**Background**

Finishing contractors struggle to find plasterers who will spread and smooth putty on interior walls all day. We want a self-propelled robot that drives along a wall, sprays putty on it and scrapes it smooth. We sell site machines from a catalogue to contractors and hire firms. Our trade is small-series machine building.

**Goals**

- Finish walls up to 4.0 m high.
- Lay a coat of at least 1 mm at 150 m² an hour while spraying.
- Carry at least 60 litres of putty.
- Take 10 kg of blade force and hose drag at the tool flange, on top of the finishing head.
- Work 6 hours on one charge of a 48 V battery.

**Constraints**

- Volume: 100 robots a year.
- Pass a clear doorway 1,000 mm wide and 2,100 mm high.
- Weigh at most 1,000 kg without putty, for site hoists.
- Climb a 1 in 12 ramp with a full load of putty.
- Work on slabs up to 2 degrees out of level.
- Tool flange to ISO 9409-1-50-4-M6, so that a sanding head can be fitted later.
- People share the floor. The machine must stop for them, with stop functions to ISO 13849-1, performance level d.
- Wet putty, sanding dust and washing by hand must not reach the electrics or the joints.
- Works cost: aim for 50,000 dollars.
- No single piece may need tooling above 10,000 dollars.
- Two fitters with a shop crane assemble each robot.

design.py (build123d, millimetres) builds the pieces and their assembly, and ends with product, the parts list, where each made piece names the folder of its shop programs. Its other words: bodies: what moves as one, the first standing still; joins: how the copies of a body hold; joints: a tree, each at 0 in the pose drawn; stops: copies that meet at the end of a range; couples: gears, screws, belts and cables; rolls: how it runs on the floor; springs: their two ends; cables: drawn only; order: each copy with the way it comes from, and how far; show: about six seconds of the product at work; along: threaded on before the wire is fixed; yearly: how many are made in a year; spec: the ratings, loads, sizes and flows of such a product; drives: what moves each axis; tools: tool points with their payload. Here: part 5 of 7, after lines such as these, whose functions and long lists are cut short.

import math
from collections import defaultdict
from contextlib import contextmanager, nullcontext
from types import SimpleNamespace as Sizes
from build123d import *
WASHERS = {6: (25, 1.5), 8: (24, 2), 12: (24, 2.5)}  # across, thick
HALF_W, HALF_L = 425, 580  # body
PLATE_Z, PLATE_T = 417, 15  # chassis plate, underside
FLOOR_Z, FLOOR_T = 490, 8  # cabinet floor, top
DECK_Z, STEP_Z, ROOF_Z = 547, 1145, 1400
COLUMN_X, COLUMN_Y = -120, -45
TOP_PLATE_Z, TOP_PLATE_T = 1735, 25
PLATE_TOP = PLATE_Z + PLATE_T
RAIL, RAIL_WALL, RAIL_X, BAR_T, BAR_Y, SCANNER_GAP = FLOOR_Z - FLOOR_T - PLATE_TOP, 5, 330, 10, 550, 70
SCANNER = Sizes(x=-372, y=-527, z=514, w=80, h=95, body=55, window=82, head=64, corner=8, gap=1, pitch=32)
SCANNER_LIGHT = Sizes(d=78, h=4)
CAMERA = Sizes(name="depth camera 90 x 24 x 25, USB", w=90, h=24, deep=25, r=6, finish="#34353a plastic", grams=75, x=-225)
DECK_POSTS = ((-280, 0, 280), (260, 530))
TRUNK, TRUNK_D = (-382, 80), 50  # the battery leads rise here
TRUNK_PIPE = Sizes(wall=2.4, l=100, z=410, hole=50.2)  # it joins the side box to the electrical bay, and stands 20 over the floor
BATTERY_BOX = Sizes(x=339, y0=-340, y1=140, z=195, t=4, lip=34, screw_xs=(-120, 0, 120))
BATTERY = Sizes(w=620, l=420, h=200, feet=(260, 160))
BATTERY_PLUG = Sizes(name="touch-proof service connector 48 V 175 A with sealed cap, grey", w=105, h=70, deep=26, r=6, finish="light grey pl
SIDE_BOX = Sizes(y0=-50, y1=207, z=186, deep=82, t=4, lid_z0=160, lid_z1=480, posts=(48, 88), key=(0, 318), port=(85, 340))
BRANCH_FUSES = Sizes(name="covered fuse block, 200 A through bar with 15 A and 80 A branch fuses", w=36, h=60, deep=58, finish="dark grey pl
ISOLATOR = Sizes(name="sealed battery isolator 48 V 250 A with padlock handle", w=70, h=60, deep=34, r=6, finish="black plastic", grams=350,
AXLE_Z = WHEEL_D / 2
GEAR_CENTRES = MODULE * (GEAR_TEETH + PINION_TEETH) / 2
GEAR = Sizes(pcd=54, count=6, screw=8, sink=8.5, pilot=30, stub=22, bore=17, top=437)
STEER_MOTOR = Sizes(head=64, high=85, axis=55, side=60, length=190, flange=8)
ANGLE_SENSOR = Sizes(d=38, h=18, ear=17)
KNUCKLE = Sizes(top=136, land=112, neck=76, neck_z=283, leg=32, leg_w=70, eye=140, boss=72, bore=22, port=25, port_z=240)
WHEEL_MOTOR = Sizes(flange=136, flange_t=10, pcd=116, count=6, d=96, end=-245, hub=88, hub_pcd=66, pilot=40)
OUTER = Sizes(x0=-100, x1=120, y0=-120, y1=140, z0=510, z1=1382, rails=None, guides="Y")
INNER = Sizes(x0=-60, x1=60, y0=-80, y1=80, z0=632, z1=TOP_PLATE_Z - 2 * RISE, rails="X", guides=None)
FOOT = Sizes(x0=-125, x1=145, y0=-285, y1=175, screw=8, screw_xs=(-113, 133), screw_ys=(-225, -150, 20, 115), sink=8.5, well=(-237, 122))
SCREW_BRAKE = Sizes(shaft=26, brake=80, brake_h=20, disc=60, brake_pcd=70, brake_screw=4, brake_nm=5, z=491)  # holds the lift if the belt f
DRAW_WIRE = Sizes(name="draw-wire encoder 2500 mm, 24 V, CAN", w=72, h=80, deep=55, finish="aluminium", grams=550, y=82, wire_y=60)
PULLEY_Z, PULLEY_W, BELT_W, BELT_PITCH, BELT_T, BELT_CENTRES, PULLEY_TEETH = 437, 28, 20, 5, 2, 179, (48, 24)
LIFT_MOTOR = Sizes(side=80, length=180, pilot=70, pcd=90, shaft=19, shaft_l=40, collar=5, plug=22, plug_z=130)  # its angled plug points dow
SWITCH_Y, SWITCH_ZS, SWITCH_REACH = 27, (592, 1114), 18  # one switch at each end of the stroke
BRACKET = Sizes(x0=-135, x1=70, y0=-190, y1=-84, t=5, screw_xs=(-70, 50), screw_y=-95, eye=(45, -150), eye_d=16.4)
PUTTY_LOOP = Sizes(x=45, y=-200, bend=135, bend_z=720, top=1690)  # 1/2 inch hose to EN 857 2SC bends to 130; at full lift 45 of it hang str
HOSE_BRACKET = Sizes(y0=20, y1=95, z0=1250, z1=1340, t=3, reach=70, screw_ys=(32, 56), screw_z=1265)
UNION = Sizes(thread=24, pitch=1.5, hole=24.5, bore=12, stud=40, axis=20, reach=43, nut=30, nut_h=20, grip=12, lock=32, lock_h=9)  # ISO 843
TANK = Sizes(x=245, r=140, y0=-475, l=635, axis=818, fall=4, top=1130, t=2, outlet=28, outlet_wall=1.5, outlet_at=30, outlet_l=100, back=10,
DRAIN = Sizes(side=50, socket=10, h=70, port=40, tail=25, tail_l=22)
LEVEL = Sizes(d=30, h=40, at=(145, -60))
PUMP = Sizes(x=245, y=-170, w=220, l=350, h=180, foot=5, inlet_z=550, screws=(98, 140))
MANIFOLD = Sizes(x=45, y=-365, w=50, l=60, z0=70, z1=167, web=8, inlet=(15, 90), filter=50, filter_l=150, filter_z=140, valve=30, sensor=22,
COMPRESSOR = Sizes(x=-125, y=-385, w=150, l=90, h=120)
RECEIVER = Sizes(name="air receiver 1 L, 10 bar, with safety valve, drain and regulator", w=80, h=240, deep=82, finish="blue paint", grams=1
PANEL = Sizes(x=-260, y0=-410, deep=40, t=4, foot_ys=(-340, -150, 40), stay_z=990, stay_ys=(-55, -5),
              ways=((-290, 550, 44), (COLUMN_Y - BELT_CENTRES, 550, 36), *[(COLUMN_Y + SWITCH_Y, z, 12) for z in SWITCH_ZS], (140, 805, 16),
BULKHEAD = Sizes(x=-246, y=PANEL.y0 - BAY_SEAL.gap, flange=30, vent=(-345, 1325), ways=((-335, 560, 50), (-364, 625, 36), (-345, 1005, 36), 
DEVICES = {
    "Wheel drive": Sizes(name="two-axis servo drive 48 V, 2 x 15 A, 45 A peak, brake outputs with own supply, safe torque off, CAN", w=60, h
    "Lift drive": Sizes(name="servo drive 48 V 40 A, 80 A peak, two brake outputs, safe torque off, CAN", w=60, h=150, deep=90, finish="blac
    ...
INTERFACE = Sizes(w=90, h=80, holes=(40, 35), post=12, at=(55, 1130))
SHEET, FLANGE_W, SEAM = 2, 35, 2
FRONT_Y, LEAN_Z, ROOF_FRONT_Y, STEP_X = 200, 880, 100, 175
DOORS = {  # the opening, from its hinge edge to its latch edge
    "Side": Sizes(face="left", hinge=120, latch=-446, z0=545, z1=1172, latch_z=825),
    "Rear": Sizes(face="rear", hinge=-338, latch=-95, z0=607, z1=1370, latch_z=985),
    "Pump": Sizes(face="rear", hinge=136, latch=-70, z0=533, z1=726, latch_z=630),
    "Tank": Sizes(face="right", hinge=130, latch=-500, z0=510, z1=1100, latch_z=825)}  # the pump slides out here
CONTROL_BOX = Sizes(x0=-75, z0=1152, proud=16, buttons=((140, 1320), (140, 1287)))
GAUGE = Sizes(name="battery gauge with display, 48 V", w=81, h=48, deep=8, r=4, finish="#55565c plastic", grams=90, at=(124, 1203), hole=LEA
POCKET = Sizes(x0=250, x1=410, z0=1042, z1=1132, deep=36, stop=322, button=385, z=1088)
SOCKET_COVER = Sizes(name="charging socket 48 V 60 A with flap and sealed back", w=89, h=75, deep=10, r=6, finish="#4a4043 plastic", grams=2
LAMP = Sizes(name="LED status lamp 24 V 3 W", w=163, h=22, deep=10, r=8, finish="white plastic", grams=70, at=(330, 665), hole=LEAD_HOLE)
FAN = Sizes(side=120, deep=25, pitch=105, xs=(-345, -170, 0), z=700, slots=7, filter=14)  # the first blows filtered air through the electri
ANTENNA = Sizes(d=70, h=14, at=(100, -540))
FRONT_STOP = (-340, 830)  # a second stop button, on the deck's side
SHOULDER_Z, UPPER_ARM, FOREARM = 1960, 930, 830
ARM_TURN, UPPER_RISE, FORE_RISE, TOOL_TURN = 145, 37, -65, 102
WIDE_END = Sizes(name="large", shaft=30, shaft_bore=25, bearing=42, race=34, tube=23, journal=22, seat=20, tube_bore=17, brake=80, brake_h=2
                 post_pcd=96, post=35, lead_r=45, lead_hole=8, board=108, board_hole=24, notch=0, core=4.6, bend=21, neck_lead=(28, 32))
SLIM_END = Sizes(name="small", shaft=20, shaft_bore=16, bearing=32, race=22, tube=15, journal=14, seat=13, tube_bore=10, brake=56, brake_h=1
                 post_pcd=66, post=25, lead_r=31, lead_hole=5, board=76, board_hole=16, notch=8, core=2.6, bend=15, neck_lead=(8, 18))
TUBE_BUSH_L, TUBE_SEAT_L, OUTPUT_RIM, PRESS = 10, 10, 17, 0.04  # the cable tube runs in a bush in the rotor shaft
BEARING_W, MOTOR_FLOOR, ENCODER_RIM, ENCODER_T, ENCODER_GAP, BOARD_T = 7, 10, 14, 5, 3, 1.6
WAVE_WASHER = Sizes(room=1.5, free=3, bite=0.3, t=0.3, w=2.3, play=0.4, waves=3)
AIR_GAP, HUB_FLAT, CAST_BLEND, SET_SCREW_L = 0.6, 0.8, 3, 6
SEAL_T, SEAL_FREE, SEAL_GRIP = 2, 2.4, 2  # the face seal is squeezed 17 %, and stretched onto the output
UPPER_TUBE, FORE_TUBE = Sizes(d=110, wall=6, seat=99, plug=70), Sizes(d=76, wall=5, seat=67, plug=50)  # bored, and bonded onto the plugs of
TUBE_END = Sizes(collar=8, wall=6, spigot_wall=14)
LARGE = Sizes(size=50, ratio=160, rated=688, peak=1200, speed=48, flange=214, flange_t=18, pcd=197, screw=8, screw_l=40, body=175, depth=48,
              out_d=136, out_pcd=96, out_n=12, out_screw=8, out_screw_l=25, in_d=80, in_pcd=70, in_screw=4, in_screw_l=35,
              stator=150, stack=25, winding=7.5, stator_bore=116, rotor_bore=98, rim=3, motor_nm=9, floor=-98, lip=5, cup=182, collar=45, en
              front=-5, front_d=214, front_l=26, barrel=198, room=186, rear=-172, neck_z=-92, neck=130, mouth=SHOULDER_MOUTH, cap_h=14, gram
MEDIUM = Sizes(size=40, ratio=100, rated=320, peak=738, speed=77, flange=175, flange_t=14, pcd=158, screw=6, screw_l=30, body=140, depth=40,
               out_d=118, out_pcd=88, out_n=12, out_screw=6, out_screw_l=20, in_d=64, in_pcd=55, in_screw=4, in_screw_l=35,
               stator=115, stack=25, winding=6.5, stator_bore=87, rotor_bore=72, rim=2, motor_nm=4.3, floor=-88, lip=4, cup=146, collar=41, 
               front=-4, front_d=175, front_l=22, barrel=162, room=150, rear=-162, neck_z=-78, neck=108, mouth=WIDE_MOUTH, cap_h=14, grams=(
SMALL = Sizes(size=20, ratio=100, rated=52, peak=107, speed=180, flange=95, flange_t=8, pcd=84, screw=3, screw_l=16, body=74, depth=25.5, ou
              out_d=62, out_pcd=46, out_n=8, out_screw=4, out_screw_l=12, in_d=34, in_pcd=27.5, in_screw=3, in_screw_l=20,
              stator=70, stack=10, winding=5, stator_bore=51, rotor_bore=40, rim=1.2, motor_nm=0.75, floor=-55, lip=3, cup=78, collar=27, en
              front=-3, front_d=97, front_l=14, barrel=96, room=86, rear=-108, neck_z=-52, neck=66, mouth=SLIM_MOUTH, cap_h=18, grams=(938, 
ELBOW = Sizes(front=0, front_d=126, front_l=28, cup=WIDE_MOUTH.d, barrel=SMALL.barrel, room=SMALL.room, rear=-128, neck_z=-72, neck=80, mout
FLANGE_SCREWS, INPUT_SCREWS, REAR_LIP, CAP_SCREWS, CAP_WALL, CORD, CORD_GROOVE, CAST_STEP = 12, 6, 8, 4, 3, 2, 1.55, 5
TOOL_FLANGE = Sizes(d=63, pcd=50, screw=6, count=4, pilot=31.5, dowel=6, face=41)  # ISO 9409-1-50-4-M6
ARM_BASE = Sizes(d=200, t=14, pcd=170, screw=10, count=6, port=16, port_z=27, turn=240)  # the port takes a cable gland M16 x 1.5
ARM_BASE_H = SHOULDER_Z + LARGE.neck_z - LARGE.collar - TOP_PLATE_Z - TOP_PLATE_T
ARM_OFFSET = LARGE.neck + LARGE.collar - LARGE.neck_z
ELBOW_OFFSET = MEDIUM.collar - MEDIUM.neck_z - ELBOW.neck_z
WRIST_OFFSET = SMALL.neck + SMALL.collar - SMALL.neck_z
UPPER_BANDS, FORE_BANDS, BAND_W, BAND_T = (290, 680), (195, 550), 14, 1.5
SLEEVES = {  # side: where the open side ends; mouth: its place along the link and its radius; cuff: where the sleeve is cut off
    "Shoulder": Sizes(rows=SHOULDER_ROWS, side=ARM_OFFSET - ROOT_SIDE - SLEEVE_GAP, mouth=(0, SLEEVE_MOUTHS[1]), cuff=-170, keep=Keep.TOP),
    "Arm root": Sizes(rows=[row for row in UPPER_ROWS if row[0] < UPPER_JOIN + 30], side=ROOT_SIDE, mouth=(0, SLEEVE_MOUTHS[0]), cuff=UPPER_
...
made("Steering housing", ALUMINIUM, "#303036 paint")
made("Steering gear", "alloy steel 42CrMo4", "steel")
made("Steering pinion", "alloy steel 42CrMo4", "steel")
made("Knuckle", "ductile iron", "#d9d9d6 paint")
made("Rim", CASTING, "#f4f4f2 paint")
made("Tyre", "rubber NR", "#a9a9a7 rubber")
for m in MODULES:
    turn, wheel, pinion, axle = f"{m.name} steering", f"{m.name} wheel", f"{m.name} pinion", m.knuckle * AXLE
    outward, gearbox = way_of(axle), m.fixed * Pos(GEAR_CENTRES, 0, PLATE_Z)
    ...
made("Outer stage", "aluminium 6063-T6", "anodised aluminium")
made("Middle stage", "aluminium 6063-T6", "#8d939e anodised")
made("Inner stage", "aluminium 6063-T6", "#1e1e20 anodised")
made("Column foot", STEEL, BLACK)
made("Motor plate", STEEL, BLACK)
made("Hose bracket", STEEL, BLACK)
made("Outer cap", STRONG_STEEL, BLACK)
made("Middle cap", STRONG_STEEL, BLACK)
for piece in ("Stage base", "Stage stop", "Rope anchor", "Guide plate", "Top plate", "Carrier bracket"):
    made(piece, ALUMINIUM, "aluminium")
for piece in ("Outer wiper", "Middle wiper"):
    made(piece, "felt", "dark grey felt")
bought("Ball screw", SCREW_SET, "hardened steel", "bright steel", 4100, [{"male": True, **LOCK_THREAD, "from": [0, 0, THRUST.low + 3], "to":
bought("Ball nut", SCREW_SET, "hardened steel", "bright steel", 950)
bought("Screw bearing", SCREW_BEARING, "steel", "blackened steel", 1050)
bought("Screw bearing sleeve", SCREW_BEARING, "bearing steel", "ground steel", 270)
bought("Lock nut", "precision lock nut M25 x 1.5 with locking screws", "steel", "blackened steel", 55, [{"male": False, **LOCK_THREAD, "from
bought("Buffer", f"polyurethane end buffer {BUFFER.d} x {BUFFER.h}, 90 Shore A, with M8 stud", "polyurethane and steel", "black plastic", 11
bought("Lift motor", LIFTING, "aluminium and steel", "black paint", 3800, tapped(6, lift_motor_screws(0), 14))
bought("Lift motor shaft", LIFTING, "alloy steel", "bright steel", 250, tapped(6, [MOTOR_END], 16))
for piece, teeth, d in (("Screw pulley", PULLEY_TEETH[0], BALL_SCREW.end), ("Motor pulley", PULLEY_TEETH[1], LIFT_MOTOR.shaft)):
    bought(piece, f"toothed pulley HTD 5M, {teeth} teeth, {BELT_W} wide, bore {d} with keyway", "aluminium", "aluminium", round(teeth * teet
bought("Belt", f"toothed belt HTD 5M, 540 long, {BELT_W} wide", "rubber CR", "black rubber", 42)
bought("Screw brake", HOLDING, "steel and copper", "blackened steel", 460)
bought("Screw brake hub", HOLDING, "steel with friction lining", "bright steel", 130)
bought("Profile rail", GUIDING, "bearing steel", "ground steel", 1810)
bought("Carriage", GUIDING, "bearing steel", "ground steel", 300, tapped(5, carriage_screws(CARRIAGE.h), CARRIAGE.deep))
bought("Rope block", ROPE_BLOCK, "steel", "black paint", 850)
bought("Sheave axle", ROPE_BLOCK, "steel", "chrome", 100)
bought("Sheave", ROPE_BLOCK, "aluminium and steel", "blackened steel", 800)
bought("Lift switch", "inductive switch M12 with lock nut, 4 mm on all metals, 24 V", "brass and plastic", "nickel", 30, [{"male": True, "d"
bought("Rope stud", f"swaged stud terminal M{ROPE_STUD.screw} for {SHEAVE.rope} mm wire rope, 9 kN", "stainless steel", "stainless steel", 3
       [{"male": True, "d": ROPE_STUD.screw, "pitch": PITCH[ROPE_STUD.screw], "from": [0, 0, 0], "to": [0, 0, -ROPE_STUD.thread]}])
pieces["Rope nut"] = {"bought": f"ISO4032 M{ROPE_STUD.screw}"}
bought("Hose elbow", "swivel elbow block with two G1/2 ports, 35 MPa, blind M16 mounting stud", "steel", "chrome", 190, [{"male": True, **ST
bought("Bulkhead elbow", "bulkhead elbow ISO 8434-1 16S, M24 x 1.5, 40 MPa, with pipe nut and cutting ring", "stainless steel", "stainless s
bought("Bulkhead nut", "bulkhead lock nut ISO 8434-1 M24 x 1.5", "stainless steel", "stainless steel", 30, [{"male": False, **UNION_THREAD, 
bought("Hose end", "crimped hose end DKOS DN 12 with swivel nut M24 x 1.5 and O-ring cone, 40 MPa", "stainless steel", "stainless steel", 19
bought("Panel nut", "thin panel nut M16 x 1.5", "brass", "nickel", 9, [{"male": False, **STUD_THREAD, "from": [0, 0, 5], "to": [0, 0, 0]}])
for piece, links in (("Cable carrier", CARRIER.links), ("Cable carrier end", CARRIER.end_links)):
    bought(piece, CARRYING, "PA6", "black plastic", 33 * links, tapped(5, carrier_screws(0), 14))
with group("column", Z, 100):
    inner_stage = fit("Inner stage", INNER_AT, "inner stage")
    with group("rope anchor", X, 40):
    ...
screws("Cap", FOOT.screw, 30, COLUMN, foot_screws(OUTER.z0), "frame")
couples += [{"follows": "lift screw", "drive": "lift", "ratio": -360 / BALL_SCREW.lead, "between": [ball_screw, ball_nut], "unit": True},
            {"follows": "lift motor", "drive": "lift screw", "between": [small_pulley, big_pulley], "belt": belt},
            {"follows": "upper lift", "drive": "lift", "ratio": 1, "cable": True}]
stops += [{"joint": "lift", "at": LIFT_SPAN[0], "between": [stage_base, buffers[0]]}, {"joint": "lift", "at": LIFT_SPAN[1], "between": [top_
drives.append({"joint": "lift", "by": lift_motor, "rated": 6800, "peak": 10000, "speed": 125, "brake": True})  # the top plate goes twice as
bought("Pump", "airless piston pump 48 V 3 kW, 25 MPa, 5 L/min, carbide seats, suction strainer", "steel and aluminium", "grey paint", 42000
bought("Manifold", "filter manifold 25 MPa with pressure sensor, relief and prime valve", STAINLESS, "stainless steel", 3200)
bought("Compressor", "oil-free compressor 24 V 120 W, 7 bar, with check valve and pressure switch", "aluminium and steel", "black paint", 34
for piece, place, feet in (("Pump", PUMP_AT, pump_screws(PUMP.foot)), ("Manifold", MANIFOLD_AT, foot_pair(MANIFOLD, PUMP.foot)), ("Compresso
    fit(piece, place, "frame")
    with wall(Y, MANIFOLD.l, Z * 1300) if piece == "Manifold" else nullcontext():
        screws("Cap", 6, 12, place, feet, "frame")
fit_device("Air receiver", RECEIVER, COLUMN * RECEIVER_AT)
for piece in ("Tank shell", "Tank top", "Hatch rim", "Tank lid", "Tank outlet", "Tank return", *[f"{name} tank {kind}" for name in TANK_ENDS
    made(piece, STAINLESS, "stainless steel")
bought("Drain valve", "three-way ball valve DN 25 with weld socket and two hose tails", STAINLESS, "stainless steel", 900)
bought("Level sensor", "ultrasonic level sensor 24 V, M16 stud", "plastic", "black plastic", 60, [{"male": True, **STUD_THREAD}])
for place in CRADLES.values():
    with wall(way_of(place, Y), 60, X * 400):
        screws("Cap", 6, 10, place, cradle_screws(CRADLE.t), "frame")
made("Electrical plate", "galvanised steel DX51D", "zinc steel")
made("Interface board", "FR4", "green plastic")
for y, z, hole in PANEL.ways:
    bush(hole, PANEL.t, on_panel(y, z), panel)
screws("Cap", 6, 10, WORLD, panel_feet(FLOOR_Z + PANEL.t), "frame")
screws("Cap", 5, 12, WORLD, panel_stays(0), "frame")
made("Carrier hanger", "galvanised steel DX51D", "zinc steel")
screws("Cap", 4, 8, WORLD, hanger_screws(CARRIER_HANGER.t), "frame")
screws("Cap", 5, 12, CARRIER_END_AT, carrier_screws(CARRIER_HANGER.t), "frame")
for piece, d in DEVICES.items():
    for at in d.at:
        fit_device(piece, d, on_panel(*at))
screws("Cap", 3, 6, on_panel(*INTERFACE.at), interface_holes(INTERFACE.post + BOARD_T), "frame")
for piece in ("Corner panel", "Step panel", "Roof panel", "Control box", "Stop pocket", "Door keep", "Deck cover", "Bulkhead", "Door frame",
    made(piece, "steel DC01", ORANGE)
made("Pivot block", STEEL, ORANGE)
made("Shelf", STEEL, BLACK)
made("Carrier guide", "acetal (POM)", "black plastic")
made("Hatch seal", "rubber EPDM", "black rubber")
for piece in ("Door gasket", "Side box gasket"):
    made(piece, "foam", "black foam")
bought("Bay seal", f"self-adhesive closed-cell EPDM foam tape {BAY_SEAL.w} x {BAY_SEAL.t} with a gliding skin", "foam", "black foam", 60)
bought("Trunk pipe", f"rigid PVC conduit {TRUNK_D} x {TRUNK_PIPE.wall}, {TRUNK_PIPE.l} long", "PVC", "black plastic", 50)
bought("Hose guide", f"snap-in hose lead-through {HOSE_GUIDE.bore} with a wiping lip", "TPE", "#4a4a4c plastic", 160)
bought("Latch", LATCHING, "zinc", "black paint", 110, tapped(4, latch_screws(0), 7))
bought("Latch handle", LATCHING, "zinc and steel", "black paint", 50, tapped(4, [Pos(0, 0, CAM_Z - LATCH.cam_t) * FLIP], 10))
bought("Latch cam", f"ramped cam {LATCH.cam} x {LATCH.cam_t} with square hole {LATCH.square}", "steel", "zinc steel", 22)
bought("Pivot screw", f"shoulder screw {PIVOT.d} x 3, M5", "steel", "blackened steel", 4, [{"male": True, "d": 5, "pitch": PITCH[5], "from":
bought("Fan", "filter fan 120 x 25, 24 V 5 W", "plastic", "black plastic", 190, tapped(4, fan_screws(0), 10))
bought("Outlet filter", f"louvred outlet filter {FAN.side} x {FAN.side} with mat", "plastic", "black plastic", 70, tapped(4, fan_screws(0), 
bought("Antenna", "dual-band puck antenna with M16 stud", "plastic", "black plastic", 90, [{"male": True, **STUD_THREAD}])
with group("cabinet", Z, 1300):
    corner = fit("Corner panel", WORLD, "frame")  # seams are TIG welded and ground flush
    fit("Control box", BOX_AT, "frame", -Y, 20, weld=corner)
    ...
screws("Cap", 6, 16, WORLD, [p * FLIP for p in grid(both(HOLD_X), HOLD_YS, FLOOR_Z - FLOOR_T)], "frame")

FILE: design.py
fit("Deck cover", DECK_AT, "frame", Z, 70)
screws("Button", 5, 10, WORLD, grid(*DECK_POSTS, DECK_Z), "frame")

with group("side box", -X, 100):
    side_box = fit("Side box", SIDE_BOX_AT, "frame")
    for piece, place in SIDE_ENDS.items():
        fit(piece, place, "frame", way_of(place, -X), 20, weld=side_box)
    with wall(Y, 40, X * -100):
        fit_fitting("Isolator", ISOLATOR, ISOLATOR_AT, SIDE_BOX.t)
bush(TRUNK_D, SIDE_BOX.t + BATTERY_BOX.t, SIDE_PORT, box_ends[0])
with wall(X, 10, X * -100):
    fit("Trunk pipe", Pos(*TRUNK, TRUNK_PIPE.z), "frame", -Z, TRUNK_PIPE.l + 5, glue=[side_box, plate, floor])  # bedded in sealant
standoffs(4, SIDE_BOX.deep - SIDE_BOX.t, SIDE_BOX_AT, side_posts(SIDE_BOX.t), "frame")

for piece, d, place in SIDE_DEVICES:
    fit_device(piece, d, SIDE_BOX_AT * place)
with group("side box lid", -X, 60):
    lid = fit("Side box lid", WORLD, "frame")
    fit("Side box gasket", SIDE_BOX_AT * Pos(0, 0, SIDE_BOX.deep) * FLIP, "frame", travel=20, glue=lid)
    fit_button("Key switch", "key switch 22 mm", "chrome", KEY_AT, SIDE_BOX.t)
screws("Button", 4, 10, SIDE_BOX_AT, side_posts(SIDE_BOX.deep + SIDE_BOX.t), "frame")

with group("column head", Z, 560):
    top_plate = fit("Top plate", COLUMN, "inner stage")
    pins(8, COLUMN, base_pins(TOP_PLATE_Z + TOP_PLATE_T), "inner stage", top_plate)
    screws("Cap", 4, 8, COLUMN, [WIRE_EYE], "inner stage")
    fit("Carrier bracket", COLUMN, "inner stage", -Z, 20)
    screws("Cap", 6, 16, COLUMN, bracket_screws(TOP_PLATE_Z - BRACKET.t), "inner stage")
    fit("Hose elbow", COLUMN * Pos(*BRACKET.eye, TOP_PLATE_Z), "inner stage", travel=20)
    fit("Panel nut", COLUMN * Pos(*BRACKET.eye, TOP_PLATE_Z - BRACKET.t) * FLIP, "inner stage", travel=20)
    fit("Cable carrier", COLUMN * CARRIER_AT, "inner stage", -Z, 20)
    screws("Cap", 5, 16, COLUMN * CARRIER_AT, carrier_screws(BRACKET.t), "inner stage")
screws("Cap", 8, 40, COLUMN, ports(INNER, TOP_PLATE_Z + TOP_PLATE_T - FOOT.sink), "inner stage")


# ---------------------------------------------------------------- arm
def heading(turn, rise=0):
    turn, rise = math.radians(turn), math.radians(rise)
    return Vector(math.cos(turn) * math.cos(rise), math.sin(turn) * math.cos(rise), math.sin(rise))


AWAY, UPPER, FORE, TOOL = heading(ARM_TURN - 90), heading(ARM_TURN, UPPER_RISE), heading(ARM_TURN, FORE_RISE), heading(TOOL_TURN)
P1 = Vector(COLUMN_X, COLUMN_Y, SHOULDER_Z)
P2 = P1 + AWAY * ARM_OFFSET
P3 = P2 + UPPER * UPPER_ARM
P_ELBOW = P3 - AWAY * ELBOW_OFFSET
P4 = P_ELBOW + FORE * FOREARM
P5 = P4 + AWAY * WRIST_OFFSET
P6 = P5 - Z * WRIST_OFFSET
BASE_PORT = heading(ARM_BASE.turn)


def arm_joint(name, j, centre, out, neck, clock, case, output, parent, span):
    """Where a joint lies: its output points along out, its neck along neck, and its flange is clocked to the next barrel."""
    seat = centre - out * j.neck_z
    return Sizes(name=name, j=j, seat=frame(seat, neck, out), flange=frame(seat, clock, out), out=out, case=case, output=output, parent=parent, span=span)


def about(pose, reach):
    return (-reach - pose, reach - pose)


J1 = arm_joint("J1", LARGE, P1, -Z, AWAY, BASE_PORT, "shoulder", "inner stage", "inner stage", (-120, 230))
J2 = arm_joint("J2", LARGE, P2, -AWAY, UPPER, Z, "upper arm", "shoulder", "shoulder", about(90 - UPPER_RISE, 175))
J3 = arm_joint("J3", MEDIUM, P3, -AWAY, -UPPER, FORE, "upper arm", "forearm", "upper arm", about(UPPER_RISE - FORE_RISE, 160))
J4 = arm_joint("J4", SMALL, P4, AWAY, -FORE, Z, "forearm", "wrist 1", "forearm", about(-90 - FORE_RISE, 175))
J5 = arm_joint("J5", SMALL, P5, -Z, -AWAY, TOOL, "wrist 1", "wrist 2", "wrist 1", about(ARM_TURN - TOOL_TURN, 175))
J6 = arm_joint("J6", SMALL, P6, TOOL, Z, Z.cross(TOOL), "wrist 2", "head", "wrist 2", about(0, 175))
ELBOW_AT = frame(P_ELBOW - AWAY * ELBOW.neck_z, FORE, AWAY)
BASE_AT = frame((COLUMN_X, COLUMN_Y, TOP_PLATE_Z + TOP_PLATE_T), BASE_PORT, Z)

for j in (LARGE, MEDIUM, SMALL):
    reducer = f"sealed high-torque strain wave gearbox with output bearing and through bore {j.bore}, frame {j.size}, {j.ratio} to 1, {j.rated} N m"
    motor = f"frameless torque motor {j.stator} x {j.stack}, bore {j.rotor_bore}, {j.motor_nm} N m, 48 V, Hall sensors"
    bought(f"Reducer {j.size}", reducer, "alloy steel", "grey steel", j.grams[0])
    bought(f"Reducer output {j.size}", reducer, "bearing steel", "bright steel", j.grams[1], tapped(j.out_screw, ring(j.out_pcd, j.out_n, j.out), 1.6 * j.out_screw))
    bought(f"Wave generator {j.size}", reducer, "alloy steel", "bright steel", j.grams[2], tapped(j.in_screw, input_holes(j, j.input), 5))
    bought(f"Stator {j.size}", motor, "laminated steel and copper", "copper", j.grams[3])
    bought(f"Rotor {j.size}", motor, "steel ring with neodymium magnets", "nickel", j.grams[4])
    bought(f"Face seal {j.size}", f"axial lip seal {j.out_d} x {j.out_d + 9} x {SEAL_FREE}", "rubber NBR", "black rubber", 3)
    pieces[f"O-ring {j.size}"] = {"bought": f"ORING {o_ring_bore(j)}x{CORD}"}
    made(f"Joint housing {j.size}", CASTING, "aluminium")
    made(f"Motor housing {j.size}", ALUMINIUM, "aluminium")
    made(f"Rotor shaft {j.size}", "aluminium 7075-T6", "aluminium")
    made(f"Output flange {j.size}", ALUMINIUM, "aluminium")
    made(f"Cable tube {j.size}", ALUMINIUM, "aluminium")
    made(f"Joint cap {j.size}", "PA12", "black plastic")
for e in (WIDE_END, SLIM_END):
    bearing, brake = f"thin section bearing {e.shaft} x {e.bearing} x {BEARING_W}, radial", f"spring-applied brake {e.brake_nm} N m, 48 V, bore {e.shaft}, {e.brake} x {e.brake_h}"
    bought(f"Rotor bearing outer {e.name}", bearing, "bearing steel", "ground steel", 16)
    bought(f"Rotor bearing inner {e.name}", bearing, "bearing steel", "ground steel", 9)
    bought(f"Wave washer {e.name}", f"wave washer for a {e.bearing} bearing seat, {WAVE_WASHER.t} thick, {WAVE_WASHER.free} high when free", "spring steel", "blackened steel", round(e.bearing / 64, 1), flexible=True)
    bought(f"Brake {e.name}", brake, "steel and copper", "blackened steel", round(e.brake ** 2 * e.brake_h / 280))
    bought(f"Brake disc {e.name}", brake, "steel with friction lining", "bright steel", e.disc)
    magnet = "two-track absolute magnetic encoder ring, 18 bit, on a steel hub, bore {}"  # the hub shields it from the other ring
    bought(f"Motor encoder ring {e.name}", magnet.format(e.shaft), "steel and bonded ferrite", "dark grey plastic", e.shaft, tapped(3, [set_screw_at((e.shaft + ENCODER_RIM) / 2)], ENCODER_RIM / 2))
    bought(f"Output encoder ring {e.name}", magnet.format(e.seat), "steel and bonded ferrite", "dark grey plastic", e.shaft)
    bought(f"Tube bush {e.name}", f"wrapped composite bush {e.journal} x {e.shaft_bore} x {TUBE_BUSH_L}", "steel, bronze and PTFE", "bronze", e.journal // 3)
    made(f"Drive board {e.name}", "FR4", "green plastic")
pieces["Set screw"] = {"bought": f"ISO4026 M3x{SET_SCREW_L}"}
pieces["Cable gland"] = {"bought": f"GLAND M{ARM_BASE.port}", "finish": "black plastic"}
made("Tool flange", "aluminium 7075-T6", "aluminium")
made("Elbow", CASTING, "aluminium")
made("Arm base", CASTING, "aluminium")
for piece in ("Upper arm tube", "Forearm tube", "Shoulder tube end", "Elbow tube end", "Forearm tube end"):
    made(piece, ALUMINIUM, "aluminium")


def close_tee(t, j, place, body):
    rear = place * rear_of(t)
    fit(f"O-ring {j.size}", rear * Pos(0, 0, CORD_GROOVE / 2), body, travel=10)
    cap = fit(f"Joint cap {j.size}", rear, body, travel=30)
    screws("Cap", 3, 10, rear, cap_holes(t, 4), body)
    return cap


def build_joint(a, way):
    """Builds the cartridge, puts it into its housing, and brings the joint to the arm from way."""
    j, e, n, rotor, back = a.j, a.j.end, a.j.size, f"{a.name} rotor", a.seat * motor_back(a.j)
    with group(f"{a.name} joint", way, 60):
        a.housing = fit(f"Joint housing {n}", a.seat, a.case)
        with group(f"{a.name} cartridge", a.out, 180):
            unit = [copy(f"Reducer {n}", a.seat, a.case), copy(f"Reducer output {n}", a.flange, a.output), copy(f"Wave generator {n}", a.seat, rotor)]
            step(unit, a.out, 0)
            with group(f"{a.name} rotor shaft", -a.out, 20):
                shaft = fit(f"Rotor shaft {n}", a.seat, rotor)
                magnets = fit(f"Rotor {n}", a.seat, rotor, -a.out, glue=shaft)
                fit(f"Tube bush {e.name}", a.seat * Pos(0, 0, board_z(j) + ENCODER_GAP), rotor, -a.out, 15, press=shaft)
            screws("Cap", j.in_screw, j.in_screw_l, a.seat, input_holes(j, rotor_seat_end(j)), rotor)
            with group(f"{a.name} motor", -a.out, 150):
                cup = fit(f"Motor housing {n}", a.seat, a.case)
                stator = fit(f"Stator {n}", a.seat, a.case, a.out, glue=cup)
            _, inner = fit_unit(back * Pos(0, 0, -WAVE_WASHER.room) * FLIP, -a.out, 50, (f"Rotor bearing outer {e.name}", a.case), (f"Rotor bearing inner {e.name}", rotor))
            fit(f"Wave washer {e.name}", back * FLIP, a.case, -a.out, 40)
            _, disc = fit_unit(back, -a.out, 40, (f"Brake {e.name}", a.case), (f"Brake disc {e.name}", rotor))
            join(shaft, glue=[inner, disc])  # retaining compound; the outer ring is greased, and slides
            screws("Cap", e.brake_screw, e.brake_h + e.brake_screw + 1, back, ring(e.brake_pcd, 3, e.brake_h), a.case)
            ring_at = back * Pos(0, 0, e.post - ENCODER_GAP - ENCODER_T)
            fit(f"Motor encoder ring {e.name}", ring_at, rotor, travel=10)
            fit("Set screw", ring_at * set_screw_at(e.shaft / 2 - HUB_FLAT + SET_SCREW_L), rotor, travel=10)
            standoffs(3, e.post, back, ring(e.post_pcd, 3), a.case)
            fit(f"Drive board {e.name}", back * Pos(0, 0, e.post), a.case, travel=10)
            screws("Cap", 3, 6, back, ring(e.post_pcd, 3, e.post + BOARD_T), a.case)
        screws("Cap", j.screw, j.screw_l, a.seat, ring(j.pcd, FLANGE_SCREWS, j.flange_t), a.case)
        fit(f"Face seal {n}", a.flange * Pos(0, 0, j.out - 2 - SEAL_FREE), a.output, travel=10)
        with group(f"{a.name} output", a.out, 230):
            a.output_flange = fit("Tool flange" if a is J6 else f"Output flange {n}", a.flange, a.output)
            tube = fit(f"Cable tube {n}", a.flange, a.output, -a.out, 20, glue=a.output_flange)
        screws("Cap", j.out_screw, j.out_screw_l, a.flange, ring(j.out_pcd, j.out_n, out_screw_z(j)), a.output)
        fit(f"Output encoder ring {e.name}", a.flange * Pos(0, 0, tube_end(j)), a.output, -a.out, 40, press=tube, glue=tube)
        a.cap = close_tee(j, j, a.seat, a.case)
    joint(a.name, "hinge", a.parent, a.output if a.parent == a.case else a.case, a.seat, a.span)
    joint(rotor, "hinge", a.case, rotor, a.seat)
    couples.append({"follows": rotor, "drive": a.name, "ratio": -j.ratio if a.parent == a.case else j.ratio, "between": [unit[2], unit[1 if a.parent == a.case else 0]], "unit": True})
    drives.append({"joint": a.name, "by": [stator, magnets], "rated": j.rated, "peak": j.peak, "speed": j.speed, "brake": True})
    lead, hall, winding = back * Rot(0, 0, LEAD_ANGLE), back * Rot(0, 0, HALL_ANGLE), rear_face(j) - stack_z(j) + j.winding
    cable(e.lead_hole - 2, "black plastic", (a.case, lead, (j.lead_r, 0, winding), (j.lead_r, 0, 8), (e.lead_r + 0.5, 0, e.post - 8), (e.lead_r + 0.5, 0, e.post)))  # phases
    cable(1.8, "grey plastic", (a.case, lead, (j.lead_r + 0.8, 0, winding), (j.lead_r + 0.8, 0, 6)), (a.case, hall, (e.lead_r + 0.8, 0, e.post - 6), (e.lead_r + 0.8, 0, e.post)))  # Hall lines
    cable(2, "red plastic", (a.case, back * Rot(0, 0, -90), (e.brake / 2 - 3, 0, e.brake_h), (e.brake / 2 - 3, 0, e.post)))  # brake coil


def screw_mouth(place, m, body):
    screws("Sunk", m.screw, m.length, place, mouth_screws(m), body)


def screw_neck(a):
    screw_mouth(a.seat * neck_of(a.j), a.j.mouth, a.case)


def fit_tube(piece, t, ends, neck, body):
    """Bonds a tube and its two ends with epoxy, in a jig that clocks them, and puts it into a neck."""
    start = neck * Pos(0, 0, TUBE_END.collar)
    with group(piece.lower(), way_of(neck), 40):
        tube = fit(piece, start, body)
        for name, place in zip(ends, (neck, start * Pos(0, 0, t.l + TUBE_END.collar) * FLIP)):
            fit(name, place, body, -way_of(place), t.plug + 10, glue=tube)


fit("Arm base", BASE_AT, "inner stage")
screws("Cap", ARM_BASE.screw, 30, BASE_AT, ring(ARM_BASE.pcd, ARM_BASE.count, ARM_BASE.t), "inner stage")
fit("Cable gland", BASE_AT * base_port(), "inner stage", travel=20)
with group("shoulder", Z, 60):
    build_joint(J1, Z)
    with group("upper arm", AWAY, 60):
        build_joint(J2, AWAY)
        fit_tube("Upper arm tube", UPPER_TUBE, ("Shoulder tube end", "Elbow tube end"), J2.seat * neck_of(LARGE), "upper arm")
        screw_neck(J2)
        build_joint(J3, UPPER)
        screw_neck(J3)
    screw_neck(J1)
screw_mouth(BASE_AT * Pos(0, 0, ARM_BASE_H), LARGE.spigot, "inner stage")
with group("forearm", -AWAY, 40):
    fit("Elbow", ELBOW_AT, "forearm")
    close_tee(ELBOW, SMALL, ELBOW_AT, "forearm")
    fit_tube("Forearm tube", FORE_TUBE, ["Forearm tube end"] * 2, ELBOW_AT * neck_of(ELBOW), "forearm")
    screw_mouth(ELBOW_AT * neck_of(ELBOW), ELBOW.mouth, "forearm")
screw_mouth(ELBOW_AT, MEDIUM.spigot, "forearm")
for a, way in ((J4, FORE), (J5, AWAY), (J6, -Z)):
    build_joint(a, way)
    screw_neck(a)


def dress(name, place, body):
    """A sleeve is wrapped round its link, and its two halves are closed along the seam."""
    halves = [wrap(f"{name} sleeve {side}", place, body) for side in ("closed", "open")]
    join(halves[0], sew=halves[1])  # one of the two seams is a zip
    return halves


for name in SLEEVES:
    for side in ("closed", "open"):
        made(f"{name} sleeve {side}", "fabric", "#f4601e fabric")
UPPER_AT, FORE_AT = frame(P2, UPPER, -AWAY), frame(P_ELBOW, FORE, AWAY)
for name, thick in PADS.items():
    bought(f"{name} sleeve pad", f"self-adhesive foam pad {PAD_D} x {thick} with a hook-and-loop face", "foam", "dark grey foam", 3)
for name, a, place in (("Shoulder", J1, frame(P1, Z, AWAY)), ("Wrist", J5, frame(P5, Z, -AWAY)), ("Wrist", J6, frame(P6, -TOOL, Z))):
    pad = fit(f"{name} sleeve pad", a.seat * rear_of(a.j) * Pos(0, 0, a.j.cap_h), a.case, travel=10, glue=a.cap)
    join(pad, glue=dress(name, place, a.case))  # hook and loop, which peels off
UPPER_EYE = (AWAY + AWAY.cross(-UPPER) * 0.8).normalized()
STRAPS = ([("Upper arm hose holder", frame(P2 + UPPER * x, UPPER_EYE, UPPER) * Rot(0, 0, turn), "upper arm") for x, turn in zip(UPPER_BANDS, (0, ELBOW_EYE_TURN))]
          + [(f"{name} hose holder", frame(P_ELBOW + FORE * x, AWAY, FORE) * Rot(0, 0, turn), "forearm") for name, x, turn in zip(("Elbow", "Wrist"), FORE_BANDS, (-ELBOW_EYE_TURN, 0))])
root, upper = (dress(name, UPPER_AT, "upper arm") for name in ("Arm root", "Upper arm"))
fore, tip = (dress(name, FORE_AT, "forearm") for name in ("Forearm", "Arm end"))
for (name, place, body), halves in zip(STRAPS, (root + upper, upper, fore, fore + tip)):
    bought(name, f"rubber strap clip {2 * HOLDERS[name][0]:.0f} with a twin hose eye", "rubber EPDM", "#d8a88c rubber", 40)
    join(wrap(name, place, body), clamp=halves)


# ---------------------------------------------------------------- head
HEAD_AT = J6.flange * Pos(0, 0, TOOL_FLANGE.face)
bought("Force sensor", "six-axis force sensor 80 x 38, 1200 N, 80 N m, 12 to 60 V, CAN with terminator", "aluminium", "aluminium", 480, tapped(6, sensor_bolts(FORCE_SENSOR.h), 14))
bought("Spray gun", "air-opened automatic airless gun 25 MPa with filter, guard and 0.9 mm 80 degree tip", "stainless steel and aluminium", "aluminium", 900, tapped(5, GUN_HOLES, 10))
bought("Guide light", "self-adhesive LED bar, green, 24 V 1 W", "plastic", "#4fd6b8 plastic", 12)
made("Head hub", ALUMINIUM, "#1e1e20 anodised")
made("Left cheek", "aluminium 5052-H32", "#3a3a3e paint")
made("Right cheek", "aluminium 5052-H32", "#3a3a3e paint")
made("Rod guide", ALUMINIUM, "aluminium")
bought("Ball bush", f"linear ball bush {ROD_D} x {BALL_BUSH_D} x {GUIDE.z1 - GUIDE.z0}, long, 657 N", "bearing steel", "ground steel", 80)
pieces["Blade nut"] = {"bought": "ISO7040 M5"}
bought("Blade rod", f"hardened and ground shaft {ROD_D} x {ROD_L}, tapped M6 at both ends", "stainless steel 420", "ground steel", 80, tapped(6, ROD_ENDS, 18))
bought("Washer M12", "washer M12 {} x {}".format(*WASHERS[ROD_D]), "stainless steel", "stainless steel", 6)
made("Blade spring", STAINLESS, "stainless steel")
made("Blade beam", "aluminium 5052-H32", "aluminium")
made("Blade", "stainless spring steel 301", "stainless steel", flexible=True)
made("Blade clamp", "aluminium 5052-H32", "#3a3a3e paint")
fit("Force sensor", HEAD_AT, "head", travel=20)
screws("Cap", 6, 20, HEAD_AT, ring(TOOL_FLANGE.pcd, TOOL_FLANGE.count, FORCE_SENSOR.h - FORCE_SENSOR.sink), "head")
fit("Head hub", HEAD_AT, "head", travel=50)
left_cheek = fit("Left cheek", HEAD_AT, "head", travel=20)
with group("right cheek", TOOL, 20):
    fit("Right cheek", HEAD_AT, "head")
    fit_fitting("Gun valve", VALVE, HEAD_AT * VALVE_AT, YOKE.t, "head")
screws("Cap", 6, 20, HEAD_AT, sensor_bolts(HUB.z1 + YOKE.t), "head")
fit("Spray gun", HEAD_AT * GUN_AT, "head", travel=200)
screws("Cap", 5, 12, HEAD_AT, gun_screws(0), "head")
with group("blade", TOOL, 100):
    guide = fit("Rod guide", HEAD_AT, "head")
    join(guide, glue=fit_all("Ball bush", HEAD_AT, rod_places(GUIDE.z0), "head", 60))  # retaining compound
    fit_all("Blade rod", HEAD_AT, rod_places(GUIDE.z0), "blade", 110, -Z)
    rod_stops = [end_screw(6, 16, HEAD_AT * p * FLIP, "blade") for p in rod_places(GUIDE.z0)]
    fit_all("Washer M12", HEAD_AT, rod_places(GUIDE.z1), "head", 50)
    coils = fit_all("Blade spring", HEAD_AT, rod_places(SPRING_SEAT), "head", 50)
    beam = fit("Blade beam", HEAD_AT, "blade", travel=20)
    screws("Cap", 6, 16, HEAD_AT, rod_places(BEAM.z + BEAM.t), "blade")
    for place in RANGERS:
        fit_fitting("Distance sensor", RANGER, HEAD_AT * place, BEAM.t, "blade")
    fit("Guide light", HEAD_AT * Pos(*GUIDE_LIGHT.at, BEAM.z) * FLIP, "blade", travel=20, glue=beam)
    fit("Blade", HEAD_AT * LIP, "blade", travel=20)
    fit("Blade clamp", HEAD_AT * LIP * Pos(0, 0, BLADE.t), "blade", travel=20)
    screws("Button", 5, 16, HEAD_AT * LIP, blade_screws(BLADE.t + BLADE.strip_t), "blade")
    fit_all("Blade nut", HEAD_AT * LIP, [p * FLIP for p in blade_screws(-BEAM.t)], "blade", 9)
screws("Cap", 5, 12, HEAD_AT, guide_screws(0), "head")

joint("blade", "slide", "head", "blade", HEAD_AT * Pos(0, GUIDE.y, GUIDE.z1), (-BLADE_TRAVEL, 0))
stops += [{"joint": "blade", "at": 0, "between": [rod_stops[0], guide]}, {"joint": "blade", "at": -BLADE_TRAVEL, "between": [beam, left_cheek]}]
springs = [{"copy": coil, "from": ["head", list((HEAD_AT * seat).position)], "to": ["blade", list((HEAD_AT * end).position)]} for coil, seat, end in zip(coils, rod_places(SPRING_SEAT), rod_places(BEAM.z))]


# ---------------------------------------------------------------- cables and hoses; their plugs and loom ties are left out
# the runs inside the cabinet, the chassis and the arm
def wire(d, *corners, finish="black plastic"):
    cable(d, finish, ("frame", WORLD, *corners))


def terminal(piece, side, off, along=0, k=0, away=0):
    """A point on a device's top (1) or bottom (-1), off the plate, or so far away from it."""
    d = DEVICES[piece]
    return PANEL.x - off, d.at[k][0] + along, d.at[k][1] + side * (d.h / 2 + away)


def into(piece, side, off, along=0, k=0, away=45):
    return terminal(piece, side, off, along, k, away), terminal(piece, side, off, along, k)


def link(d, source, load, finish="black plastic"):
    """From one device to another, along the gap between two rows."""
    (a, start), (b, end) = source, load
    wire(d, start, a, (*b[:2], a[2]), end, finish=finish)


# battery, side box and supply; single leads of 14 have 50 mm2 and of 9 have 16, two-core cables of 10, 12, 15 and 18 have 4, 6, 10 and 16
BLOCK_FRONT, (SIDE_X, SIDE_Y), (PORT_Y, PORT_Z) = PANEL.x - PANEL.t - DEVICES["Distribution block"].deep, TRUNK, SIDE_BOX.port
BATTERY_END, WALL_Y, RED = -BATTERY.w / 2, SIDE_BOX.y1, "red plastic"
_, BRANCH_Y, BRANCH_TOP = (SIDE_BOX_AT * Pos(*BRANCH_FUSES.at) * Pos(0, BRANCH_FUSES.h / 2)).position
BRANCH_SIDE = BRANCH_Y - BRANCH_FUSES.w / 2
wire(14, (BATTERY_END, PORT_Y + 9, PORT_Z + 8), (-366, PORT_Y + 9, PORT_Z + 8), (-366, 162, PORT_Z + 8), (-366, 162, 295), finish=RED)  # to the main fuse
wire(14, (-374, 184, 295), (-376, 170, ISOLATOR.z), (-376, WALL_Y, ISOLATOR.z), finish=RED)  # its only way on is through the isolator
wire(14, (-392, WALL_Y, ISOLATOR.z), (-392, BRANCH_Y, ISOLATOR.z), (-392, BRANCH_Y, BRANCH_TOP), finish=RED)  # to the branch fuses' bar
wire(14, (-392, BRANCH_SIDE, 255), (-392, 96, 255), finish=RED)  # and on to the contactors
wire(14, (-372, 41, 245), (-372, 14, 245), finish=RED)
wire(14, (-364, -13, 273), (-364, -13, 350), (SIDE_X, SIDE_Y - 14, 350), (SIDE_X, SIDE_Y - 14, 880), (BLOCK_FRONT, 30, 880), finish=RED)
wire(14, (BATTERY_END, PORT_Y - 9, PORT_Z + 8), (SIDE_X, PORT_Y - 9, PORT_Z + 8), (SIDE_X, SIDE_Y + 14, 400), (SIDE_X, SIDE_Y + 14, 925), (BLOCK_FRONT, 55, 925))
wire(8, (SIDE_X + 4, BRANCH_SIDE, 285), (SIDE_X + 4, SIDE_Y, 285), (SIDE_X + 4, SIDE_Y, 790), (SIDE_X, -130, 790), *into("Converter", -1, 70, 20, away=60), finish=RED)  # 15 A branch
wire(5, (-405, 15, 318), (-405, 45, 318), (SIDE_X - 5, SIDE_Y - 3, 385), (SIDE_X - 5, SIDE_Y - 3, 800), *into("Converter", -1, 85, 40))  # key switch
wire(5, (-360, 55, 273), (-360, 55, 310), (SIDE_X - 5, SIDE_Y + 3, 385), (SIDE_X - 5, SIDE_Y + 3, 810), *into("Safety relay", -1, 85, 12, away=40))  # contactor coils
wire(5, (-390, 41, 260), (-390, 14, 260))
PLUG_LANE = (BATTERY_END - 13, BATTERY_BOX.y0 + 14)
for z, source, finish in ((-8, [(-392, 60, 273), (-392, PORT_Y, PORT_Z - 10), (PLUG_LANE[0], PORT_Y, PORT_Z - 10), (PLUG_LANE[0], 20, BATTERY_PLUG.z - 8)], RED),  # the service plug lies behind the fuse and the isolator
                          (8, [(BATTERY_END, -40, BATTERY_PLUG.z + 8), (PLUG_LANE[0], -70, BATTERY_PLUG.z + 8)], "black plastic")):
    z += BATTERY_PLUG.z
    cable(14, finish, ("frame", WORLD, *source, (*PLUG_LANE, z), (BATTERY_PLUG.x, PLUG_LANE[1], z), (BATTERY_PLUG.x, BATTERY_BOX.y0, z)), bend=24)
for k in range(len(MODULES)):
    link(12, into("Distribution block", -1, 22 + 13 * k, 14 * k - 10), into("Wheel drive", 1, 22 + 13 * k, -20, k), RED)
for piece, d, along in (("Lift drive", 15, 10), ("Pump drive", 18, 30)):
    x, y, z = terminal(piece, 1, 78, along)
    wire(d, (x, y, terminal("Distribution block", -1, 0)[2]), (x, y, z), finish=RED)
link(10, into("Distribution block", 1, 60), into("Arm controller", -1, 60), RED)
link(5, into("Converter", 1, 25, -45, away=25), into("Release relay", 1, 25), RED)  # 48 V from the 15 A branch, ahead of the contactors
link(5, into("Release relay", 1, 80, away=35), into("Arm controller", -1, 80, -50), RED)
link(5, into("Release relay", -1, 85, away=55), into("Wheel drive", 1, 85, 15, 1), RED)  # it passes on from drive to drive
for k, (piece, side) in enumerate((("Safety relay", 1), ("Router", 1), ("Computer", -1), ("Arm controller", -1))):
    link(5, into("Converter", 1, 40 + 10 * k, -30), into(piece, side, 40 + 10 * k))
link(5, into("Computer", -1, 30, 70), into("Router", 1, 30, 20), "blue plastic")
link(5, into("Computer", 1, 40, 70), into("Arm controller", 1, 40, -50), "blue plastic")
link(5, into("Safety relay", -1, 75, -10, away=30), into("Wheel drive", 1, 75, 20))  # stop and safe torque off
link(5, into("Safety relay", 1, 20, 10, away=75), into("Arm controller", -1, 20, -65), "yellow plastic")  # the arm's safe stop, two channels from the instant contacts
wire(5, *into("Computer", -1, 20, -10, away=60)[::-1], (PANEL.x - 20, -291, 960), (PANEL.x - 20, -291, 790), *into("Wheel drive", 1, 20, 20, away=35), finish="blue plastic")  # CAN; both pass on from drive to drive
DRIVE_ROW = [(y, d.w) for d in list(DEVICES.values())[:3] for y, _ in d.at]
for (y0, w0), (y1, w1) in zip(DRIVE_ROW, DRIVE_ROW[1:]):
    wire(5, (PANEL.x - 70, y0 + w0 / 2, 730), (PANEL.x - 70, y1 - w1 / 2, 730))

# wheel modules: the wheel motor's cable rises through the knuckle
for k, m in enumerate(MODULES):
    turn, (x, y, _), rear = f"{m.name} steering", m.fixed.position, m.fixed.position.Y < 0
    lanes = []
    for n in range(3):
        off, z = ((62, 75, 86)[n], BULKHEAD.ways[0][1] + 14 * k - 7) if rear else ((40, 54, 66)[n], 526 - 13 * (k - 2))
        row = y + (35 if x < 0 else 0, 14, -12)[n] if rear else y - 70 - 14 * n
        lanes.append(lambda x, y, off=off, z=z, row=row, n=n: [(x, y, z), *([] if rear else [(x, row, z)]), (PANEL.x - off, row, z), (*terminal("Wheel drive", -1, off, k=k)[:2], z), terminal("Wheel drive", -1, off, k=k)])
    cable(12, "black plastic", (turn, m.knuckle, (-100, 0, AXLE_Z + WHEEL_MOTOR.d / 2 - 2), (-100, 0, KNUCKLE.port_z - 4), (0, 0, KNUCKLE.port_z - 4), (0, 0, GEAR.top)), ("frame", WORLD, *lanes[0](x, y)))
    plug, sensor = (m.fixed * Pos(GEAR_CENTRES + STEER_MOTOR.length - 25, 0, PLATE_Z + STEER_MOTOR.axis + STEER_MOTOR.side / 2 - 1)).position, (m.fixed * Pos(-17, 0, PLATE_Z + ANGLE_SENSOR.h)).position
    wire(12, tuple(plug), *lanes[1](plug.X, plug.Y))
    wire(4, tuple(sensor), *lanes[2](sensor.X, sensor.Y))

# lift, pump and air
LIFT_PLUG = (COLUMN_X - (LIFT_MOTOR.side + LIFT_MOTOR.plug) / 2, COLUMN_Y - BELT_CENTRES, FLOOR_Z + LIFT_MOTOR.plug_z)
(PUMP_WAY, WAY_Z), (LIFT_WAY, _), (SWITCH_WAY, _) = (way[:2] for way in PANEL.ways[:3])
wire(15, LIFT_PLUG, (LIFT_PLUG[0], LIFT_WAY, WAY_Z), (-340, LIFT_WAY, WAY_Z), *into("Lift drive", -1, 80, -10, away=605 - WAY_Z))
for k, start in enumerate(((-SCREW_BRAKE.brake / 2, 0), (-DRAW_WIRE.h / 2, DRAW_WIRE.y - 25))):  # the screw's brake, and the draw-wire encoder
    x, y, z = LEAD_WAY.position.X, 5 * k - 2.5 - BELT_CENTRES, WAY_Z - 11
    cable(4, "black plastic", ("frame", COLUMN, (*start, 474), (x - 5 * k, start[1], 474), (x - 5 * k, y + 60, 468), (x, y, 468), (x, y, z)),
          ("frame", WORLD, (-285, COLUMN_Y + y, z), *into("Lift drive", -1, 25, -20 + 10 * k, away=605 - z)))
LOW_SWITCH, HIGH_SWITCH = ((COLUMN_X + OUTER.x0 - 32, SWITCH_WAY, z) for z in SWITCH_ZS)
wire(4, LOW_SWITCH, (-285, *LOW_SWITCH[1:]), (-285, SWITCH_WAY, 570), *into("Lift drive", -1, 30, 20, away=35))
wire(4, *into("Lift drive", 1, 40, -22)[::-1], *into("Safety relay", -1, 40, away=50))  # the low switch also frees the full travel speed
wire(4, HIGH_SWITCH, (-360, *HIGH_SWITCH[1:]), (-360, SWITCH_WAY, 790), *into("Lift drive", 1, 60, 20, away=35))
wire(20, (PUMP.x - 80, -60, 580), (85, -60, 580), (85, PUMP_WAY, WAY_Z), (-366, PUMP_WAY, WAY_Z), (-366, -50, WAY_Z - 5), *into("Pump drive", -1, 80, 20, away=610 - WAY_Z))
MANIFOLD_SIDE, INLET_Y, INLET_Z = MANIFOLD.x - MANIFOLD.w / 2 - MANIFOLD.reach, MANIFOLD.y + MANIFOLD.inlet[0], FLOOR_Z + MANIFOLD.inlet[1]
wire(4, (MANIFOLD_SIDE, MANIFOLD.y, INLET_Z), (-35, MANIFOLD.y, INLET_Z), (-35, PUMP_WAY - 14, WAY_Z), (-325, PUMP_WAY - 14, WAY_Z), *into("Pump drive", -1, 60, -20, away=605 - WAY_Z))
# the suction and the return hose end at their tails, which they go over and are clipped on
SUCTION = (DRAIN_AT * Pos(0, -DRAIN.side / 2 - DRAIN.tail_l, DRAIN.port)).position
wire(DRAIN.tail + 8, tuple(SUCTION), (TANK.x, PUMP.y - PUMP.l / 2, SUCTION.Z), finish="clear")
PRIME = (MANIFOLD_SIDE + MANIFOLD.reach / 2, MANIFOLD.y)
wire(TANK.back + 6, (*PRIME, FLOOR_Z + MANIFOLD.filter_z + MANIFOLD.valve / 2), (*PRIME, 720), (20, TANK.back_at[1], 850), (20, TANK.back_at[1], 1240), (*TANK.back_at, 1240), (*TANK.back_at, TANK.top + TANK.spigot_l), finish="clear")
# steel pipe 16 x 2.5 leads from the pump to the manifold's block, and from the block on to the fixed end of the hose's loop
PIPE_X, PIPE_Z = PUTTY_LOOP.x + 100, HOSE_BRACKET.z1 + UNION.axis
wire(16, (PUMP.x - 38, -310, INLET_Z), (150, -310, INLET_Z), (110, INLET_Y, INLET_Z), (MANIFOLD.x + MANIFOLD.w / 2, INLET_Y, INLET_Z), finish="stainless steel")
wire(16, (MANIFOLD.x, MANIFOLD.y, FLOOR_Z + MANIFOLD.z1), (MANIFOLD.x, MANIFOLD.y, PIPE_Z), (PIPE_X, -280, PIPE_Z), (PIPE_X, FIXED_ELBOW_AT.position.Y, PIPE_Z),
     (PUTTY_LOOP.x + UNION.reach, FIXED_ELBOW_AT.position.Y, PIPE_Z), finish="stainless steel")
RECEIVER_X, RECEIVER_Y, _ = (COLUMN * RECEIVER_AT * Pos(0, 0, RECEIVER.deep - RECEIVER.w / 2)).position
wire(8, (COMPRESSOR.x + 40, COMPRESSOR.y, FLOOR_Z + COMPRESSOR.h), (COMPRESSOR.x + 40, COMPRESSOR.y, 740), (RECEIVER_X, RECEIVER_Y, 740), (RECEIVER_X, RECEIVER_Y, RECEIVER.z - RECEIVER.h / 2), finish="yellow plastic")


def through_bulkhead(k, dx, dz, reach=25):
    """Into the electrical bay, off the middle of one of the bulkhead's bushes."""
    x, z, _ = BULKHEAD.ways[k]
    return [(x + dx, BULKHEAD.y + y, z + dz) for y in (-45, reach)]


def at_interface(x, y):
    """Leads end in the interface board's terminal blocks."""
    return [tuple((on_panel(*INTERFACE.at, INTERFACE.post + BOARD_T) * Pos(x, y, z)).position) for z in (90, 0)]


wire(5, *into("Converter", 1, 75, 30)[::-1], (-338, 70, 995), *at_interface(-20, -30))
wire(5, *into("Computer", 1, 75, 85)[::-1], (-338, 70, 1250), *at_interface(-20, 30))
wire(6, (COMPRESSOR.x, COMPRESSOR.y + COMPRESSOR.l / 2, 537), (COMPRESSOR.x, PUMP_WAY - 9, 537), (-200, PUMP_WAY - 9, WAY_Z - 11), (-385, PUMP_WAY - 9, WAY_Z - 11), (-385, 40, 600), (-368, 40, 1060), *at_interface(0, -30))
wire(4, (*LEVEL.at, TANK.top + LEVEL.h), (*LEVEL.at, 1215), (LEVEL.at[0], -470, 1290), *through_bulkhead(3, 7, 0), *into("Computer", 1, 63, -70, away=27))
wire(5, *into("Safety relay", 1, 60, 12, away=60)[::-1], (-364, -200, 1010), (-364, 45, 1010), *at_interface(10, -30))  # the gun valve, through a contact of the relay
FAN_WAY, FAN_WAY_Z, _ = PANEL.ways[-2]
for k, x in enumerate(FAN.xs):  # the two fans outside the bay share an output
    y, z = FRONT_Y - 15, FAN_WAY_Z + 5 * k - 7.5
    wire(4, (x, y, FAN.z + FAN.side / 2), (x, y, z), (x, FAN_WAY, z), (-376 + 5 * k, FAN_WAY, z), (-376 + 5 * k, 100, 1060), *at_interface(30 if k else 20, -30))

# sensors and controls
CAMERA_Z = BAR_Z
(RX, RY, _), (FX, FY, _) = ((place * Pos(-28, 32)).position for place in SCANNERS)
wire(5, (RX, RY, SCANNER.z), (RX, RY, 633), *through_bulkhead(1, 4, 8), (-360, -391, 765), *into("Router", -1, 80, -20, away=50))
wire(5, (FX, FY, SCANNER.z), (FX, FY, 534), (FX - 20, 300, 510), (-307, 300, 505), (-307, 20, 505), (-376, -20, 600), (-376, -300, 800), *into("Router", -1, 80, 10, away=50))
for along in both(8):  # the scanners' zone outputs branch off at the router
    link(4, into("Router", -1, 50, along, away=30), into("Safety relay", -1, 50, along))
wire(5, terminal("Tilt sensor", 0, 13, -DEVICES["Tilt sensor"].w / 2), *into("Safety relay", 1, 13, -13, away=70), finish="yellow plastic")  # its supply and both channels
for place in SCANNERS:  # the light is fed from the scanner, in its blind sector
    cable(2, "black plastic", ("frame", place, *[(3 - SCANNER_LIGHT.d / 2, 0, z) for z in (SCANNER.z - PLATE_TOP - SCANNER_LIGHT.h, SCANNER.body)]))
wire(5, (CAMERA.x, -BAR_Y - 5, CAMERA_Z), (CAMERA.x, -528, CAMERA_Z), (CAMERA.x, -528, 627), *through_bulkhead(1, 4, 2, 32), (-365, -384, 985), *into("Computer", -1, 80, -60, away=25))
wire(5, (-CAMERA.x, BAR_Y + 5, CAMERA_Z), (-CAMERA.x, 472, CAMERA_Z), (-CAMERA.x, 472, 534), (-CAMERA.x, 288, 534), (-307, 288, 534), (-307, 20, 534), (-366, -30, 600), (-366, -200, 1010), *into("Computer", -1, 80, 40))
REAR_LANE = -HALF_L + 62
wire(5, (POCKET.stop - 15, REAR_LANE, POCKET.z), (-340, REAR_LANE, POCKET.z), *through_bulkhead(2, 5, -10), *into("Safety relay", 1, 80))
wire(5, (POCKET.button, REAR_LANE, POCKET.z - 16), (POCKET.button, REAR_LANE, POCKET.z - 45), (-337, REAR_LANE, POCKET.z - 45), *through_bulkhead(2, 8, 0), *into("Release relay", 1, 55, away=35))
wire(5, (FRONT_STOP[0], FRONT_Y - SHEET - 42, FRONT_STOP[1]), (FRONT_STOP[0], 130, FRONT_STOP[1]), (-359, 110, FRONT_STOP[1] - 10), (-359, -240, FRONT_STOP[1] - 10), *into("Safety relay", -1, 62, 15, away=30))
START_LEAD = [*through_bulkhead(3, -7, 0), *into("Computer", 1, 77, -70, away=27)]
RESET_LEAD = [*through_bulkhead(2, 0, 8), *into("Safety relay", 1, 70, -12, away=70)]
for (x, z), onward in zip(CONTROL_BOX.buttons, (START_LEAD, RESET_LEAD)):
    wire(4, (x, -HALF_L - CONTROL_BOX.proud + SHEET + 42, z), (x, REAR_LANE, z), (onward[0][0], REAR_LANE, z), *onward)
wire(4, (GAUGE.at[0], -HALF_L - CONTROL_BOX.proud, GAUGE.at[1]), (GAUGE.at[0], REAR_LANE, GAUGE.at[1]), (-330, REAR_LANE, 1232), *through_bulkhead(3, 0, 0), *into("Computer", 1, 70, -70, away=27))
wire(4, (*ANTENNA.at, ROOF_Z - 14), (*ANTENNA.at, 1345), (-352, -461, 1345), *through_bulkhead(2, -7, -4), *into("Router", 1, 88, -15))


def over_pump_door(up):
    """Clear of the filter's way out."""
    d = DOORS["Pump"]
    return [(x, REAR_LANE, d.z1 + up) for x in (d.hinge + 20, d.latch - 20)]


wire(4, (LAMP.at[0], -HALF_L, LAMP.at[1]), (LAMP.at[0], REAR_LANE, LAMP.at[1]), *over_pump_door(35), *through_bulkhead(1, 4, -5, 45), (-380, -20, 1020), *at_interface(-10, -30))
CHARGE_X = SIDE_X + 14
for dy, finish, end in ((-5, RED, [(CHARGE_X, SIDE_Y - 5, 285), (CHARGE_X, BRANCH_SIDE, 285)]), (5, "black plastic", [(CHARGE_X, SIDE_Y + 5, PORT_Z - 2), (BATTERY_END, PORT_Y + 15, PORT_Z - 8)])):  # charging: to its branch fuse, and back
    x, z = SOCKET_COVER.at
    wire(9, (x, -HALF_L, z + dy), (x, REAR_LANE, z + dy), *over_pump_door(20 + dy), *through_bulkhead(1, -6, dy), (CHARGE_X, SIDE_Y + dy, BULKHEAD.ways[1][1] + dy), *end, finish=finish)
